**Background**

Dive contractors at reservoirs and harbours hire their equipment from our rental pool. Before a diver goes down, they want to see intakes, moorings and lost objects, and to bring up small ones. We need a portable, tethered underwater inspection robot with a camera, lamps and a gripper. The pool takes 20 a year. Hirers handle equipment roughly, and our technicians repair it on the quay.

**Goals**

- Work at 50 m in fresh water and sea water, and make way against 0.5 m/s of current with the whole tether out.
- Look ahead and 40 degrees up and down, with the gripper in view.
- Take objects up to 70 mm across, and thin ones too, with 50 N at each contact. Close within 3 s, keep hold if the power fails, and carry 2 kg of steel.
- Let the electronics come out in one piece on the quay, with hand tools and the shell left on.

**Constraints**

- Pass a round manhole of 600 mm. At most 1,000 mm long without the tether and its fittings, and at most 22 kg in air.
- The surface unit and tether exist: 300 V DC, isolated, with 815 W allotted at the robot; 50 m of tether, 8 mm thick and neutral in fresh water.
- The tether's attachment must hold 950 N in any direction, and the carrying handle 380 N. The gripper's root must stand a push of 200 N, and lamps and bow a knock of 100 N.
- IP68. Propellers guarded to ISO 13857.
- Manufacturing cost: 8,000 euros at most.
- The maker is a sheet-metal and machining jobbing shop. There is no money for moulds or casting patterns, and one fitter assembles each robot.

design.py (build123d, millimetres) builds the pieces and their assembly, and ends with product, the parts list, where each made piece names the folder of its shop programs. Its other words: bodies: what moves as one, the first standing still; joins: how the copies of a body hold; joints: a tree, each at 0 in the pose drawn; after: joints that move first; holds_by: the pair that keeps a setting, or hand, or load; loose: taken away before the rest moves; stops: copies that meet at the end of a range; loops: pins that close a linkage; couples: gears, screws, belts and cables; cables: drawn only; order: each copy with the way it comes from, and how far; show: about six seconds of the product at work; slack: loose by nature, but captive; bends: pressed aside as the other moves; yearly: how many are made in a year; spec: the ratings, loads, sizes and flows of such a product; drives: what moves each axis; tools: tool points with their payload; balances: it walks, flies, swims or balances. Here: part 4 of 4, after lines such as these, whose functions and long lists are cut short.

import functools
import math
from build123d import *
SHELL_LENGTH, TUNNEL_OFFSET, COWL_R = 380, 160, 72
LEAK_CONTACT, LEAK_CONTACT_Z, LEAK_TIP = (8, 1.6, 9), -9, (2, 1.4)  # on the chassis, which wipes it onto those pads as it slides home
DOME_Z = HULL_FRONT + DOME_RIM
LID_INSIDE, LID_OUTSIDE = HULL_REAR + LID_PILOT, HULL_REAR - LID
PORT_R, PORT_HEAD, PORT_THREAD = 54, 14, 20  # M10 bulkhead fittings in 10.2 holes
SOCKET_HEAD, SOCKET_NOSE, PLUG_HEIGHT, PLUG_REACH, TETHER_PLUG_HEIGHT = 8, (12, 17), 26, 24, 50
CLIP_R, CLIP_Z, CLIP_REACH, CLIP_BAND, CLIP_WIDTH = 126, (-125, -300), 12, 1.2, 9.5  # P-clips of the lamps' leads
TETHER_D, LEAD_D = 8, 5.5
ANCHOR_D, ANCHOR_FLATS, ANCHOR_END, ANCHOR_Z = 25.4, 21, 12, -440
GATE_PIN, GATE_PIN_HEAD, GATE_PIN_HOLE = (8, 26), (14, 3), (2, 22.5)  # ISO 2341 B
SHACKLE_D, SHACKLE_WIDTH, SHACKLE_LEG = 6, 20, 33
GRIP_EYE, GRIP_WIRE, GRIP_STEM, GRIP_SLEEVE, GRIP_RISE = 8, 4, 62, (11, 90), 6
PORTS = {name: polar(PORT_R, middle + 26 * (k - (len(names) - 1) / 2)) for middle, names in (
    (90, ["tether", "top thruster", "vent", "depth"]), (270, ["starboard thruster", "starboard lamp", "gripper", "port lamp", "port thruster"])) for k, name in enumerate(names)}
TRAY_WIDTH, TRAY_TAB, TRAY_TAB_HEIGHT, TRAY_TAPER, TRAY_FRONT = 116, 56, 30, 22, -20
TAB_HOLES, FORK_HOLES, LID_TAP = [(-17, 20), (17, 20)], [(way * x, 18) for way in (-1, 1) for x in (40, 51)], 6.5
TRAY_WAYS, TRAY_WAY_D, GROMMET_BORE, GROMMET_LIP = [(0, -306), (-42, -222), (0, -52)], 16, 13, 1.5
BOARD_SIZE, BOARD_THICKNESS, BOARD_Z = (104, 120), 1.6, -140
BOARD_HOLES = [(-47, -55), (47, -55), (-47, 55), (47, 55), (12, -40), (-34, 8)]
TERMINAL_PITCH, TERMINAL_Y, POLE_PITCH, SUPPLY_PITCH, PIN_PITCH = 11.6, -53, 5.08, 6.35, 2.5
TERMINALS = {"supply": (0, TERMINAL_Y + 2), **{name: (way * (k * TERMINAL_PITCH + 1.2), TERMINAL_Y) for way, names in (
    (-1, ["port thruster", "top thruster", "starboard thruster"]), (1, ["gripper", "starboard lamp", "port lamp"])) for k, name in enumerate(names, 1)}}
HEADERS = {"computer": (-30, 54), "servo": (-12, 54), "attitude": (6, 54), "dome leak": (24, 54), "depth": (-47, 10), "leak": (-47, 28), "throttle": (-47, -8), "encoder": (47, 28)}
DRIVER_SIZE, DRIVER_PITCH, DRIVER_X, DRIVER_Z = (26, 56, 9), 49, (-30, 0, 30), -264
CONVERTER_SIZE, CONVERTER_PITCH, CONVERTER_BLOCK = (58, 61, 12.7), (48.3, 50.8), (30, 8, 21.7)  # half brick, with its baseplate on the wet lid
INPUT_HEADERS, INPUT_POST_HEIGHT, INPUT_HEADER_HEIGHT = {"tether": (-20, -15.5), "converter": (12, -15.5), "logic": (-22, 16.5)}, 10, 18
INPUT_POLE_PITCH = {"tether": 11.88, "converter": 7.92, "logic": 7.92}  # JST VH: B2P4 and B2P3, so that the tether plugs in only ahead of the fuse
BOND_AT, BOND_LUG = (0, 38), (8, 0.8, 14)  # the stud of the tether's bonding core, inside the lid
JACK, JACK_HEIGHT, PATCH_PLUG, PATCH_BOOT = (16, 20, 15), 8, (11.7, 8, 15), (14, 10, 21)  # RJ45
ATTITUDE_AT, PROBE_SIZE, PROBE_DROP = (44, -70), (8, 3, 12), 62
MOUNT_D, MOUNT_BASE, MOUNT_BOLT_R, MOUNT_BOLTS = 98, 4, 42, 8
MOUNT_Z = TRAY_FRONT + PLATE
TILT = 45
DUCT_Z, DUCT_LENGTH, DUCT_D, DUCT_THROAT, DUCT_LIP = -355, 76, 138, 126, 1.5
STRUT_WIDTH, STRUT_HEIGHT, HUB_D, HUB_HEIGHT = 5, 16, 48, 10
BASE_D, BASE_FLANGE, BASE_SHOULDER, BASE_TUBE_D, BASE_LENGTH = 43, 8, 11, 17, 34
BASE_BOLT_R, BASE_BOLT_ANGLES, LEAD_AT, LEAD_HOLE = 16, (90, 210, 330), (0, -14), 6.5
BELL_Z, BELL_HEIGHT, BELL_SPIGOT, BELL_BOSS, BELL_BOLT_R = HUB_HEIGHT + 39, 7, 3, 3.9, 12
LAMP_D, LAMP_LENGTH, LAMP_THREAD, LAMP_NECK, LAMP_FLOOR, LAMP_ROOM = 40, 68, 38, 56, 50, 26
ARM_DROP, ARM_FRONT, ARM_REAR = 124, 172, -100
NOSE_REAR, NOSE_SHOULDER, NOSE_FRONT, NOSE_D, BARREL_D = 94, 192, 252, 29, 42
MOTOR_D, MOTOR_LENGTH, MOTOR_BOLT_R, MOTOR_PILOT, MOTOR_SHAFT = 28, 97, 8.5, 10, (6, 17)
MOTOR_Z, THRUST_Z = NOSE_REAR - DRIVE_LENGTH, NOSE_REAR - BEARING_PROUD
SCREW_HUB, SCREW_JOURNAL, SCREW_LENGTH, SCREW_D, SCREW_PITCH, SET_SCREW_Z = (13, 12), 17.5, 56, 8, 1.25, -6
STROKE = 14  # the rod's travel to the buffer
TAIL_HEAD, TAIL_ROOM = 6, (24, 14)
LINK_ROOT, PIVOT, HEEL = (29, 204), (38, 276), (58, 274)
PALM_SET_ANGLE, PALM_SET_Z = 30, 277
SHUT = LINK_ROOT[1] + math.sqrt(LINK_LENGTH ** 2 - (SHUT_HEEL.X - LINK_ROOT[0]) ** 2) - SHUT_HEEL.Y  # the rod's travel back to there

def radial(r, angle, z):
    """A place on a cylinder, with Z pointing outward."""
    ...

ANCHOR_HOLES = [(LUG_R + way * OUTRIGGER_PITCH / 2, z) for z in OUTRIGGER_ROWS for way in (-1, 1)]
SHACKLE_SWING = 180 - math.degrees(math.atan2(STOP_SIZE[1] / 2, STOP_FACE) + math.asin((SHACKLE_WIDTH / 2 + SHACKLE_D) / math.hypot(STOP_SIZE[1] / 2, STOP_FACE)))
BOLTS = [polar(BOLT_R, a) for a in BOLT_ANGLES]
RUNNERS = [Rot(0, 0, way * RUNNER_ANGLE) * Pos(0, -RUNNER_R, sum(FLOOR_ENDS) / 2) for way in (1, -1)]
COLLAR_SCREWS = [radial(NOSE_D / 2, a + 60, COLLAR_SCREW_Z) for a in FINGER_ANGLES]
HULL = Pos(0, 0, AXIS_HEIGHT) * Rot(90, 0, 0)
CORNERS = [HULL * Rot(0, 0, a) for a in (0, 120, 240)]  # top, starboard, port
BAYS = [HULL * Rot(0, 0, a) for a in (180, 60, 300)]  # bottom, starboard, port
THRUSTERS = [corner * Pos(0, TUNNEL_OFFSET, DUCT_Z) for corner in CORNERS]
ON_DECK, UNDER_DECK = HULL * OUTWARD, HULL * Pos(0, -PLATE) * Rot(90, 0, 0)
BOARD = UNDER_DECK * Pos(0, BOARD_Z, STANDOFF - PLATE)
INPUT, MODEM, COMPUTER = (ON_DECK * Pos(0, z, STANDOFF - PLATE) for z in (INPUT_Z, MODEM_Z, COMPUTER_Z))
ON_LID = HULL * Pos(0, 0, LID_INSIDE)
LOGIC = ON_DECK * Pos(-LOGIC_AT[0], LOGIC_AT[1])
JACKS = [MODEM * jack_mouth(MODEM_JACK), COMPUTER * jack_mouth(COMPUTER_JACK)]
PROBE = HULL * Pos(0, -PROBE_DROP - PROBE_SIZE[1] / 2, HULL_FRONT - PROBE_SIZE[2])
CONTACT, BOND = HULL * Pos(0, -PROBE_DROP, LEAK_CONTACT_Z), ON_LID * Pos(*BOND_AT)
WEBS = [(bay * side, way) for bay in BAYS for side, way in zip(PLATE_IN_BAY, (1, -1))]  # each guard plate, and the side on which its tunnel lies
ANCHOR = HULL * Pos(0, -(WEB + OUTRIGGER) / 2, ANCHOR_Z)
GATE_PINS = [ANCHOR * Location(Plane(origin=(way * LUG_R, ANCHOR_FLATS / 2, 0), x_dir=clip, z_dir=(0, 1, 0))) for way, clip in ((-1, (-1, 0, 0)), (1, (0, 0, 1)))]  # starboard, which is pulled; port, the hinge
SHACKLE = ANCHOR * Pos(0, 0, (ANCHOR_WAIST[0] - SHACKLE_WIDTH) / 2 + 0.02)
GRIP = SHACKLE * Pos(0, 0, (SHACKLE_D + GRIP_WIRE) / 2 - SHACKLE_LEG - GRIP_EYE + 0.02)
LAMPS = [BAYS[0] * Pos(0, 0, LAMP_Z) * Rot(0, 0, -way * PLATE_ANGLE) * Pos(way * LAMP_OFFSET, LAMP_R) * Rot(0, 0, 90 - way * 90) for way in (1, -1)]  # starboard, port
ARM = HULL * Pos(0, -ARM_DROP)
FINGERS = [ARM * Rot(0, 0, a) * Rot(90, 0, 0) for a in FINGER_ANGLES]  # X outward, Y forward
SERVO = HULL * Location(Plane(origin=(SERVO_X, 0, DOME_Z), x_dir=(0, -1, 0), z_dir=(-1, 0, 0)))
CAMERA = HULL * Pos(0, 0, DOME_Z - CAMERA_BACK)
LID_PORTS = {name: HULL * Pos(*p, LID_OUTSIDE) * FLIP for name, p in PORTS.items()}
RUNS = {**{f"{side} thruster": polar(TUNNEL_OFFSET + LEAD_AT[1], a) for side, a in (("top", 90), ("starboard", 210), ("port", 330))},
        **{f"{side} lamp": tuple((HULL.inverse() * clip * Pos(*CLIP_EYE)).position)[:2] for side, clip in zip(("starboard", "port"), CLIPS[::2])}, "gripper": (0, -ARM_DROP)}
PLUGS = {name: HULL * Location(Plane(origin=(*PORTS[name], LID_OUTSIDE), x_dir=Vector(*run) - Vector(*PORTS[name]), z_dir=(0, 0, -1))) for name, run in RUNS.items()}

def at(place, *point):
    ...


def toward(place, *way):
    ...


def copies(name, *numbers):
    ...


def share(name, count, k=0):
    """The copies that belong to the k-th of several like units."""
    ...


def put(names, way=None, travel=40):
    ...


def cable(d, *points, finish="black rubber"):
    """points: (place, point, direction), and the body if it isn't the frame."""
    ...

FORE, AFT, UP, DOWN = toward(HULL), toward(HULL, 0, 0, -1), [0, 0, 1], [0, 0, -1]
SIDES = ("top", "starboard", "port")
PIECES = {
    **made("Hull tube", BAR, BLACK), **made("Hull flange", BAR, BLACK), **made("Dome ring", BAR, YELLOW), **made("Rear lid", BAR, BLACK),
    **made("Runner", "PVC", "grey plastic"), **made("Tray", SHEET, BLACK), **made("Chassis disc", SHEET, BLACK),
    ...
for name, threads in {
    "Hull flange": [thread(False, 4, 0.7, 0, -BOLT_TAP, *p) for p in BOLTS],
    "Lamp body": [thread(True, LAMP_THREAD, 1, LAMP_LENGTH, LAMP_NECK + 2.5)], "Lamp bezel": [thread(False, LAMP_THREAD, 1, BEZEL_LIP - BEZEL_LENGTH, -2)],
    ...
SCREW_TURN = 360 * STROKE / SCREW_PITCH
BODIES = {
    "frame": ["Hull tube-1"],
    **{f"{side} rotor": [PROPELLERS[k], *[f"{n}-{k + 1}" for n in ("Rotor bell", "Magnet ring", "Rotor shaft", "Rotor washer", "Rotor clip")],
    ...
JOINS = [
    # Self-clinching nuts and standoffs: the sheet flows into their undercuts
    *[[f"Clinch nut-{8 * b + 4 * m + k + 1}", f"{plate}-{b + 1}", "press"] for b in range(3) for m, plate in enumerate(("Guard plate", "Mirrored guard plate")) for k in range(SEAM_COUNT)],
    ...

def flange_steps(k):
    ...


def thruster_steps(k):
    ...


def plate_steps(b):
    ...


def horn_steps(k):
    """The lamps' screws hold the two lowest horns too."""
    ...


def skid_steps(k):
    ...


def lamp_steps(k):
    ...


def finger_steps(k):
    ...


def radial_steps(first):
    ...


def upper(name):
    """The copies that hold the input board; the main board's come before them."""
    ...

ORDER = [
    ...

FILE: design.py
    {"group": "front flange", "steps": flange_steps(0)}, put("@front flange", FORE), put("Leak strip-1", AFT, 320),
    *[step for k, place in enumerate(RUNNERS, 1) for step in ({"group": f"runner {k}", "steps": [put(f"Runner-{k}"), put(f"Runner tape-{k}", toward(HULL * place, 0, -1, 0), 10)]},
                                                              put(f"@runner {k}", AFT, 320))],
    {"group": "rear flange", "steps": flange_steps(1)}, put("@rear flange", AFT),
    {"group": "tray", "steps": [put("Tray-1"), put(share("Standoff", len(BOARD_HOLES)), UP, 15), put(upper("Standoff") + share("Small standoff", 8), DOWN, 15), put(share("Grommet", len(TRAY_WAYS)), UP, 10)]},
    {"group": "cradle", "steps": [put("Camera cradle-1"), put("Servo horn-1", [1, 0, 0], 10), put(["Tilt servo-1", "Tilt servo shaft-1"], [1, 0, 0], 15), put("Cradle screw-1", [-1, 0, 0], 12),
                                  put("Camera-1", FORE), put(share("Camera screw", 4), FORE)]},
    {"group": "chassis", "steps": [
        put("Rear lid-1"), put("Lid dowel-1", FORE, 15), put(share("Port O-ring", 9), AFT, 10),
        put([*share("Bulkhead socket", len(PLUGS) - 1), "Arm socket-1", "Tether socket-1", "Vent plug-1", "Depth sensor-1"], AFT), put(share("Port nut", 9), FORE, 15),
        put("Earth lug-1", FORE, 15), put("Earth screw-1", FORE, 15), put("Anode-1", AFT, 15), put("Anode screw-1", AFT, 20),
        put("Converter-1", FORE), put(share("Converter screw", 4), FORE, 25), put("@tray", FORE), put(share("Tray screw", len(FORK_HOLES)), FORE, 15),
        put("Chassis disc-1", FORE), put(share("Disc screw", 2), AFT, 12), put("Camera mount-1", FORE), put(share("Mount screw", MOUNT_BOLTS), FORE), put(["Leak probe-1", "Leak contact-1"], DOWN, 10),
        put("@cradle", FORE, 50), put(share("Servo screw", 2), [1, 0, 0], 15), put("Tilt pin-1", [-1, 0, 0], 20),
        put(["Input board-1", "Logic converter-1", "Tether modem-1", "Computer-1", "Attitude sensor-1"], UP), put(upper("Board screw") + share("Logic screw", 2) + share("Module screw", 8), UP),
        put("Patch plug-1", FORE, 18), put("Patch plug-2", AFT, 18),
        put([*share("Motor driver", 3), "Main board-1"], DOWN), put(share("Driver screw", 6) + share("Board screw", len(BOARD_HOLES)), DOWN)]},
    put("@chassis", AFT, 400), put(share("Lid screw", len(BOLTS)), AFT, 25),
    put("Dome-1", FORE), put("Clamp O-ring-1", FORE, 90), put("Dome ring-1", FORE, 90), put(share("Dome screw", 6), FORE, 25),
    *plate_steps(0), *plate_steps(1), *plate_steps(2),
    *[step for k in range(len(WEBS)) for step in horn_steps(k)], *lamp_steps(0), *lamp_steps(1), *thruster_steps(0), *thruster_steps(1), *thruster_steps(2),
    put(share("Anchor arm", 2), AFT, 130), put(share("Anchor screw", 2 * len(ANCHOR_HOLES)), UP, 15), put(copies("Anode", 2, 3), UP, 15), put(copies("Anode screw", 2, 3), UP, 20),
    {"group": "spindle", "steps": [put("Lead screw-1"), put(["Thrust bearing outer ring-1", "Thrust bearing inner ring-1"], FORE, 60), put("Thrust nut-1", FORE, 50)]},
    {"group": "actuator", "steps": [put("Motor mount-1"), put(["Gearmotor-1", "Gearmotor shaft-1"], AFT), put(share("Motor screw", 4), FORE), put("@spindle", FORE), put("Set screw-1", UP, 25),
                                    put("Drive nut-1", FORE, 45), put("Push rod-1", FORE, 30), put("Buffer-1", FORE, 130)]},
    {"group": "arm tail", "steps": [put("Tail cap-1"), put("Arm O-ring-3", FORE, 25), put("Arm O-ring-4", FORE, 25), put("Port O-ring-12", AFT, 10), put("Penetrator-3", AFT)]},
    {"group": "arm", "steps": [
        put("Arm nose-1"), put("Arm O-ring-1", AFT, 70), put("Arm O-ring-2", AFT, 70), put("Rod O-ring-1", FORE), put("Rod O-ring-2", FORE), put("Rod bush-1", FORE, 25), put("Rod wiper-1", FORE, 10),
        put("@actuator", AFT, 180), put(share("Barrel screw", 3), AFT, 100), put("Guide pin-1", UP, 20),
        put("Arm tube-1", AFT, 200), *radial_steps(1), put("@arm tail", AFT), *radial_steps(4),
        {"group": "collar", "steps": [put("Link collar-1"), *[put(f"Pin bush-{k + 1}", toward(FINGERS[k]), 15) for k in range(3)]]},
        {"group": "palm", "steps": [put("Palm-1"), *[put(f"Pin bush-{k + 4}", toward(FINGERS[k]), 15) for k in range(3)]]},
        put("@collar", FORE, 90), *[put(f"Collar screw-{k + 1}", toward(ARM * place), 15) for k, place in enumerate(COLLAR_SCREWS)],
        put("@palm", FORE), put("Palm washer-1", FORE, 20), put("Palm screw-1", FORE), put("Palm set screw-1", toward(ARM * radial(0, PALM_SET_ANGLE, 0)), 25),
        *finger_steps(0), *finger_steps(1), *finger_steps(2)]},
    put("@arm", DOWN, 150), put(share("Arm clamp", 2), DOWN), put(share("Clamp screw", 4), DOWN, 65),
    put([*share("Lead plug", len(PLUGS) - 1), "Arm plug-1", "Tether plug-1"], AFT, 15),
    {"group": "top cowl", "steps": [put("Top cowl-1"), put("Handle-1", UP), put(share("Handle saddle", 2), DOWN), put(share("Handle screw", 2), DOWN)]},
    put("@top cowl", UP, 120), *[put(f"Cowl-{k}", toward(CORNERS[k], 0, 1, 0), 120) for k in (1, 2)],
    put("Side panel-1", DOWN), put(share("Seam screw", 2), DOWN, 15), *skid_steps(0), *skid_steps(1),
    *[step for k in (1, 2) for step in ({"group": f"float {k}", "steps": [put(f"Side panel-{k + 1}"), put(f"Float-{k}", toward(BAYS[k], 0, -1, 0))]},
                                        put(f"@float {k}", toward(BAYS[k], 0, 1, 0), 70), put(copies("Seam screw", *range(8 * k - 5, 8 * k + 3)), toward(BAYS[k], 0, 1, 0), 15))],
    {"group": "gate", "steps": [put("Tether bar-1"), put("Shackle-1", FORE, 60), put(share("Stop spacer", 2), FORE, 15), put("Shackle stop-1", FORE, 15), put(share("Stop screw", 2), FORE, 25),
                                put("Tether grip-1", AFT, 25), put("Shackle pin-1", UP)]},
    put("@gate", AFT), put(share("Gate pin", 2), UP), *[put(f"Gate clip-{k + 1}", toward(place, 1, 0, 0), 22) for k, place in enumerate(GATE_PINS)],
]

# Supply: the surface unit, with its fuse, stop button and contactor, feeds up to 4 A at 300 V DC, isolated, down 50 m of tether (3.6 ohm); stopping it cuts every drive.
# Its insulation monitor watches both poles against the tether's bonding core, which ends on a stud of its own in the lid, and opens the contactor on a leak.
# Tether: 3 x 0.5 mm2 and a data pair of 0.14 (copper 16 g/m), insulation and filler (9), aramid for 3 kN (3), and 1.9 of foamed jacket at 0.6 g/cm3 (22): 50 g/m, which is what its 8 mm displace.
# With every drive at its peak the robot takes 815 W: 2.8 A at 290 V, through the tether's 5 A plug to the input board's J1. Behind a 4 A fuse there lie a surge clamp and 47 uF,
# which damps the line past ringing (ratio 2.2) and is bled under 60 V in 20 s. J2 feeds Converter, and J3, behind its own 0.5 A fuse, Logic converter (both 200 to 425 V in, 500 V surge).
# 24 V 35 A: Converter to the main board's J1; 31.6 A at that peak, 25 A rated. Its 40 W of loss go through the rear lid into the water. Each branch has its own fuse.
# 5 V 3 A: Logic converter to the computer, its USB camera and the modem, which stay on whatever befalls the 24 V. A patch cable joins computer and modem; the data pair is in the tether.
# 5 V 2 A: the main board's regulator (2 A fuse) to controller, servo and sensors. J8 is the controller's serial link to the computer.
# Thrusters, 24 V 7.5 A each for 0.5 N m and 35 N at 2700 rpm, 9.5 A for 43 N flat out at 3000: J2 to J4 (15 A fuses) feed the motor drivers, which draw 9.5 A and give 11 A at most;
# J13 carries their throttle signals, and three-core leads go on through the 15 A plugs to the stators, which are flooded.
# Grab, 24 V 1.8 A: DRV8871 bridge at J5 (3 A fuse, 2.1 A limit). The controller counts the motor's encoder (J14) and reads its current at a shunt. It switches off at each end of the stroke
# and when the current reaches the set grip, 1.8 A at most; the screw then holds by itself, so the motor, which stands in air, runs only for seconds. It homes gently on the buffer.
# Lamps, 24 V 0.4 A each: a MOSFET dims both, at J6 and J7 (2 A fuses). Tilt servo, 5 V 0.4 A: J9. Attitude sensor J10 and depth sensor J11 (I2C).
# Leak strip on the tube's floor J12, through the leak contact, so that no lead ties tube to chassis; leak probe at the dome J15. By their end resistors the controller reads
# 1.5 V when dry, over 3 V when wet and under 1 V on an open lead, which is an alarm too. The controller's watchdog stops all motors a second after the last command.
X, Y, Z, BACK_X, BACK_Y, BACK_Z = (1, 0, 0), (0, 1, 0), (0, 0, 1), (-1, 0, 0), (0, -1, 0), (0, 0, -1)
INSIDE_Z = LID_OUTSIDE + PORT_THREAD
TETHER_LOOP = [((-590, 160, -470), (0.6, -1, 0.2)), ((-550, 90, -455), (0, -1, 0.3)), ((-605, 10, -430), (-1, -0.7, 0.4)), ((-690, -14, -398), (-1, 0.3, 0.7)),
               ((-718, 24, -367), (0.4, 1, 0.6)), ((-610, 70, -350), (1, 0.1, -0.1)), ((-570, 60, -370), (0.9, -1, -0.7)),
               ((-555, -40, -420), (0.5, -1, -0.7)), ((-490, -105, -480), (1, -0.6, -0.9)), ((-380, -125, -580), (1, 0, -0.5)), ((-145, -90, -690), (1, 0.4, -0.3))]
TETHER_SLACK = [((-38, 12, -500), BACK_X), ((-76, 28, -540), BACK_Z), ((-22, 42, -590), X), ((*PORTS["tether"], -535), Z)]  # between grip and plug; enough for shackle and gate


def terminal(name, pole=0):
    (x, y), pitch = TERMINALS[name], SUPPLY_PITCH if name == "supply" else POLE_PITCH
    return [(BOARD, (x + pole * pitch / 2, y - back, BOARD_THICKNESS + 4), BACK_Y) for back in (0, 8)]


def header(name, pin=0):
    x, y = HEADERS[name]
    return (BOARD, (x + pin * PIN_PITCH, y, BOARD_THICKNESS + 1), Z)


def backward(points):
    return [(place, p, [-v for v in way], *body) for place, p, way, *body in points[::-1]]


def to_plug(name):
    """From a lead's run along the hull, round one bend into its plug."""
    reach = math.dist(RUNS[name], PORTS[name])
    bend = min(reach - PLUG_REACH, 24)
    return [(PLUGS[name], (reach, 0, PLUG_HEIGHT - bend), Z), *[(PLUGS[name], (x, 0, PLUG_HEIGHT), BACK_X) for x in sorted({round(reach - bend, 2), PLUG_REACH}, reverse=True)]]


def from_socket(name):
    return (HULL, (*PORTS[name], INSIDE_Z), Z)

def thruster_leads(k):
    name, corner, start, x = f"{SIDES[k]} thruster", CORNERS[k], TUNNEL_OFFSET + LEAD_AT[1], DRIVER_X[(1, 0, 2)[k]]
    way = [(HULL, (0, y, TRAY_WAYS[0][1]), BACK_Y) for y in (28, 3)] if k == 0 else []
    return [cable(LEAD_D, (corner, (0, start, DUCT_Z + HUB_HEIGHT + BASE_SHOULDER), BACK_Z), (corner, (0, start, DUCT_Z), BACK_Z),
                  (corner, (0, start - 24, LID_OUTSIDE - PLUG_HEIGHT), BACK_Y), to_plug(name)[-1]),
            cable(LEAD_D, from_socket(name), *way, *[(UNDER_DECK, (x, DRIVER_Z - z, DRIVER_SIZE[2] + 2.8), Y) for z in (24, 12)])]


def lamp_leads(k):
    name = f"{SIDES[k + 1]} lamp"
    return [cable(LEAD_D, (LAMPS[k], (0, 0, LAMP_FLOOR), BACK_Z), (LAMPS[k], (0, 0, -PORT_HEAD - 4), BACK_Z), *[(HULL, (*RUNS[name], z), BACK_Z) for z in (CLIP_Z[0] + 10, CLIP_Z[1])], *to_plug(name)),
            cable(4.5, from_socket(name), (HULL, (TERMINALS[name][0] - 10, -48 + 6 * k, -268), (0.3, 0.1, 1)), *backward(terminal(name)))]


def converter(x, side):
    """A screw terminal: side 1 takes the 300 V in, side -1 gives the 24 V."""
    return (ON_LID, (x, side * CONVERTER_PITCH[1] / 2, CONVERTER_BLOCK[2]), Z)


def logic(x, end):
    return (LOGIC, (x, end * (DRIVER_PITCH / 2 - 4), 6), (0, end, 0))


def input_header(name, pole):
    """Where a wire meets its post inside the keyed plug, and the same place 4 above the plug."""
    x, y = INPUT_HEADERS[name]
    return [(INPUT, (x - pole * INPUT_POLE_PITCH[name] / 2, y, BOARD_THICKNESS + rise), Z) for rise in (INPUT_POST_HEIGHT, INPUT_HEADER_HEIGHT + 4)]


def supply_wires(pole, finish):
    x, y = PORTS["tether"]
    return [cable(2, (HULL, (x + 2 * pole, y, INSIDE_Z), Z), (HULL, (x - 9 + 3.5 * pole, y, -301), (-0.3, 0, 1)), *backward(input_header("tether", pole)), finish=finish),
            cable(2, *input_header("converter", pole), (HULL, (-11 + 3.5 * pole, 38, -295.5), BACK_Z), *backward([converter(-10 + 3 * pole, 1)]), finish=finish),
            cable(2, *input_header("logic", pole), (HULL, (29 + 4 * pole, 40, -244 - 2 * pole), (0.5, 0, 1)), *backward([logic(-6 * pole, -1)]), finish=finish),
            cable(4.5, converter(pole * SUPPLY_PITCH / 2, -1), (HULL, (pole * SUPPLY_PITCH / 2, -CONVERTER_PITCH[1] / 2, -245), Z), *backward(terminal("supply", pole)), finish=finish)]


def servo_wire(pin, finish):
    s = 1.3 * pin
    return cable(1.2, header("servo", pin), (BOARD, (-8 + s, 72, 14), Y), (HULL, (3 + s, -24, TRAY_FRONT - 4), Z), (HULL, (3 + s, -24, MOUNT_Z + MOUNT_BASE + 1), Z),
                 (HULL, (24, -32, -4 - s), X), (HULL, (44 + s, -28, 10), (0, 1, 1)), (SERVO, (17, 0, -18 - s), BACK_X), finish=finish)


POLES = ((-1, "black plastic"), (1, "red plastic"))
CABLES = [
    cable(TETHER_D, *[(HULL, p, way) for p, way in TETHER_LOOP], *[(GRIP, (0, GRIP_RISE, -GRIP_STEM - z), Z, "tether grip") for z in (GRIP_SLEEVE[1], 0)], *[(HULL, p, way) for p, way in TETHER_SLACK],
          (LID_PORTS["tether"], (0, 0, TETHER_PLUG_HEIGHT), BACK_Z)),
    *[wire for pole, finish in POLES for wire in supply_wires(pole, finish)],
    cable(2, (HULL, (PORTS["tether"][0], PORTS["tether"][1] - 3, INSIDE_Z), Z), (HULL, (27.5, 38.5, -327), BACK_X), (HULL, (21, BOND_AT[1], -333.5), BACK_Z), (BOND, (BOND_LUG[2], 0, BOND_LUG[0] / 4), BACK_X), finish="green plastic"),
    cable(2, (HULL, (PORTS["tether"][0], PORTS["tether"][1] + 3, INSIDE_Z), Z), (HULL, (14, 44, -285), (-0.3, -0.1, 1)), (HULL, (3, 36, -251), (-0.2, -0.5, 1)), (MODEM, (0, -17, 11), BACK_Z), finish="white plastic"),
    cable(2.5, logic(8, 1), (HULL, (35, 15, -134), Y), (HULL, (18, 30, -132), BACK_X), (HULL, (-12, 30, -130), BACK_X), (COMPUTER, (24, -18, 10), BACK_Z), finish="red plastic"),
    cable(2.5, logic(-8, 1), (HULL, (50, 15, -134), Y), (HULL, (49, 24, -143), BACK_Z), (HULL, (28, 27, -200), (-1, 0, -0.6)), (HULL, (2, 27, -206), BACK_X), (MODEM, (10, 18, 7), BACK_Z), finish="red plastic"),
    *[lead for k in range(3) for lead in thruster_leads(k)], *[lead for k in range(2) for lead in lamp_leads(k)],
    cable(LEAD_D, (ARM, (0, 0, MOTOR_Z - MOTOR_LENGTH), BACK_Z), (ARM, (0, 0, ARM_REAR - TAIL_HEAD - PORT_HEAD - 4), BACK_Z), *to_plug("gripper")),
    cable(3.5, from_socket("gripper"), (HULL, (TERMINALS["gripper"][0], -34, -262), (0, 0.3, 1)), *backward(terminal("gripper"))),
    cable(2.5, header("encoder"), (BOARD, (42, 10, 24), BACK_Y), (HULL, (24, -52, -225), (-0.2, -0.1, -1)), (HULL, (6, -58, -290), (-0.2, 0, -1)), *backward([from_socket("gripper")]), finish="white plastic"),
    *[cable(2.5, *terminal(f"{side} thruster", pole), *[(UNDER_DECK, (x + 7 + 2 * pole, DRIVER_Z + z, DRIVER_SIZE[2] + 1.3), BACK_Y) for z in (23, 14)], finish=finish)
      for side, x in zip(("starboard", "top", "port"), DRIVER_X) for pole, finish in POLES],
    *[cable(2, header("throttle"), (BOARD, (-44, -30, 23 + 2 * k), BACK_Y), (BOARD, (-40, -62, 23 + 2 * k), BACK_Y), (UNDER_DECK, (x - 7, DRIVER_Z + 14, DRIVER_SIZE[2] + 1), BACK_Y), finish="white plastic")
      for k, x in enumerate(DRIVER_X)],
    cable(2.5, header("depth"), (BOARD, (-52, -10, 14), BACK_Y), (HULL, (-52, -20, -200), BACK_Z), *[(HULL, (TRAY_WAYS[1][0], y, TRAY_WAYS[1][1]), Y) for y in (-8, 4)], (HULL, (-44, 17, -238), BACK_Z),
          (HULL, (*PORTS["depth"], INSIDE_Z), BACK_Z), finish="white plastic"),
    cable(1.5, header("leak"), (BOARD, (-44, 44, 22), Y), (HULL, (-32, -44, -62), (0.5, 0, 1)), *[(HULL, (-3.5, -25, z), Z) for z in (TRAY_FRONT - 6, MOUNT_Z + MOUNT_BASE)], (HULL, (-6, -34, -5), BACK_Y),
          (HULL, (-13, -54, -8), BACK_Y), (CONTACT, (-LEAK_CONTACT[0] / 2, -LEAK_CONTACT[1] / 2, 0), X), finish="white plastic"),
    cable(1.5, header("dome leak"), (BOARD, (18, 70, 16), (-0.5, 1, 0)), *[(HULL, (0, -26.5, z), Z) for z in (TRAY_FRONT - 8, MOUNT_Z + MOUNT_BASE)], (HULL, (3, -34, -5), BACK_Y), (HULL, (13, -54, 2), BACK_Y),
          (PROBE, (PROBE_SIZE[0] / 2, 0, 4), BACK_X), finish="white plastic"),
    cable(2.5, header("computer"), (BOARD, (-20, 66, 14), Y), (HULL, (-4, -8, -52), Y), (HULL, (-4, 12, -52), Y), (HULL, (-16, 26, -68), BACK_Z), (COMPUTER, (24, 16, 10), BACK_Z), finish="white plastic"),
    cable(2.5, header("attitude"), (BOARD, (6, 68, 12), Y), (HULL, (4, -8, -52), Y), (HULL, (4, 6, -52), Y), (HULL, (-20, 16, -52), BACK_X), (ON_DECK, (*ATTITUDE_AT, 6), BACK_Z), finish="white plastic"),
    *[servo_wire(pin, finish) for pin, finish in ((-1, "black plastic"), (0, "red plastic"), (1, "white plastic"))],
    cable(2.5, (COMPUTER, (0, 39.5, 4.5), Y), (HULL, (0, 3, -55), BACK_Y), (HULL, (0, -8, -55), BACK_Y),
          (HULL, (-14, -38, -60), BACK_X), (HULL, (-28, -28, -50), (0, 1, 0.5)), (HULL, (-14, -20, -40), (1, 0, 0.4)), (HULL, (-3, -20, -28), Z), (HULL, (-3, -20, MOUNT_Z), Z),
          (HULL, (-2, -10, -8), Y), (CAMERA, (0, 0, -4), Z, "camera")),
    cable(3, (JACKS[0], (0, 0, PATCH_BOOT[2]), Z), (HULL, (10, 29, -166), Y), (HULL, (2, 44, -179), BACK_Z), (HULL, (-7, 29, -192), BACK_Y),
          (JACKS[1], (0, 0, PATCH_BOOT[2]), BACK_Z), finish="blue plastic"),
]

product = {
    "name": "Tethered underwater search robot with grab",
    "yearly": 20,
    "balances": True,
    "pieces": PIECES,
    "bodies": BODIES,
    "joins": JOINS,
    "joints": [
        *[{"name": f"{side} propeller", "type": "hinge", "on": "frame", "moves": f"{side} rotor", "at": at(place, 0, 0, BELL_Z), "axis": FORE} for side, place in zip(SIDES, THRUSTERS)],
        {"name": "gate clip", "type": "slide", "on": "gate pin", "moves": "gate clip", "at": at(GATE_PINS[0], 0, 0, -GATE_PIN_HOLE[1]), "axis": toward(GATE_PINS[0], *X), "range": [0, 30], "loose": True},
        {"name": "gate pin", "type": "slide", "on": "frame", "moves": "gate pin", "at": at(GATE_PINS[0]), "axis": UP, "range": [0, 30], "loose": True, "after": {"gate clip": 30}},
        {"name": "gate", "type": "hinge", "on": "frame", "moves": "gate", "at": at(GATE_PINS[1], 0, 0, -ANCHOR_FLATS / 2), "axis": DOWN, "range": [0, 180], "holds_by": ["Gate pin-1", "Tether bar-1"]},
        {"name": "shackle", "type": "hinge", "on": "gate", "moves": "shackle", "at": at(ANCHOR), "axis": [1, 0, 0], "slack": True},  # it follows the tether, 102 degrees each way to its stop
        {"name": "tether grip", "type": "hinge", "on": "shackle", "moves": "tether grip", "at": at(SHACKLE, 0, 0, -SHACKLE_LEG), "axis": UP, "slack": True},
        {"name": "camera tilt", "type": "hinge", "on": "frame", "moves": "camera", "at": at(HULL, 0, 0, DOME_Z), "axis": [1, 0, 0], "range": [-TILT, TILT]},
        {"name": "grab screw", "type": "hinge", "on": "frame", "moves": "screw", "at": at(ARM, 0, 0, THRUST_Z), "axis": AFT, "range": [360 * SHUT / SCREW_PITCH, SCREW_TURN]},
        {"name": "push rod", "type": "slide", "on": "frame", "moves": "palm", "at": at(ARM, 0, 0, NOSE_FRONT), "axis": FORE, "range": [SHUT, STROKE]},
        *[{"name": f"{side} finger", "type": "hinge", "on": "palm", "moves": f"{side} finger", "at": at(place, *PIVOT, 0), "axis": toward(place, 0, 0, -1)} for side, place in zip(SIDES, FINGERS)],
        *[{"name": f"{side} link", "type": "hinge", "on": "frame", "moves": f"{side} link", "at": at(place, *LINK_ROOT, 0), "axis": toward(place)} for side, place in zip(SIDES, FINGERS)],
    ],
    "bends": [["Gate clip-1", "Gate pin-1"]],
    "loops": [{"between": [f"{side} link", f"{side} finger"], "at": at(place, *HEEL, 0), "axis": toward(place)} for side, place in zip(SIDES, FINGERS)],
    "couples": [{"follows": "push rod", "drive": "grab screw", "ratio": SCREW_PITCH / 360, "between": ["Drive nut-1", "Lead screw-1"]}],
    "stops": [{"joint": "push rod", "at": STROKE, "between": ["Buffer-1", "Arm nose-1"]}, {"joint": "push rod", "at": SHUT, "between": copies("Finger pad", 1, 2)},
              *[{"joint": "shackle", "at": way * SHACKLE_SWING, "between": ["Shackle-1", "Shackle stop-1"]} for way in (1, -1)],
              *[{"joint": "gate", "at": angle, "between": ["Tether bar-1", f"Anchor arm-{n}"]} for angle, n in ((0, 1), (180, 2))]],
    "drives": [
        *[{"joint": f"{side} propeller", "by": [f"Stator-{k + 1}", f"Magnet ring-{k + 1}"], "rated": 0.5, "peak": 0.7, "speed": 18000} for k, side in enumerate(SIDES)],
        {"joint": "camera tilt", "by": ["Tilt servo-1", "Tilt servo shaft-1"], "rated": 0.1, "peak": 0.3, "speed": 60},
        {"joint": "grab screw", "by": ["Gearmotor-1", "Gearmotor shaft-1"], "rated": 0.8, "peak": 0.95, "speed": 1800},
    ],
    # 2 kg of steel in the grab weighs 17 N in water, 0.5 m ahead of the centre of buoyancy: 8.5 N m. With the top thruster reversed the three give a pure couple of 10.3 N m.
    # The load is carried 25 degrees bow up: the lower two push 37 N each and the top one pulls 34 N, which bears its weight, its moment and the righting moment.
    "tools": [{"on": "Palm-1", "at": at(ARM, 0, 0, 340), "payload_kg": 2}],
    "cables": CABLES,
    "order": ORDER,
    "show": [
        {"light": True, "move": {"top propeller": 720, "starboard propeller": 720, "port propeller": -720, "camera tilt": -30}, "seconds": 1.2, "steady": True},
        {"move": {"grab screw": SCREW_TURN, "camera tilt": 40, "top propeller": 1800, "starboard propeller": 1080, "port propeller": -1080}, "seconds": 2.4},
        {"move": {"grab screw": 0, "camera tilt": 20, "top propeller": 720, "starboard propeller": 0, "port propeller": 0}, "seconds": 2.4},
    ],
    "spec": {
        "grams": 19000,
        "volts": 300, "watts": 815, "ip": 68,
        "work": [{"drive": "grab screw", "by": "motor", "out": "top finger", "travel": 41, "newtons": 7000, "rated": 800}],  # in N mm: 50 N at each pad
        "loads": [{"on": "Tether grip-1", "newtons": 950, "way": AFT},  # five times its weight, whichever way the shackle swings
                  *[{"on": "Tether bar-1", "newtons": 950, "way": way, "at": at(ANCHOR)} for way in (UP, DOWN, [1, 0, 0])], {"on": "Handle-1", "newtons": 380, "way": UP},  # twice its weight
                  {"on": "Palm-1", "newtons": 200, "way": DOWN}, {"on": "Lamp bezel-1", "newtons": 100, "way": DOWN}],  # a hand's force, and a knock
    },
}
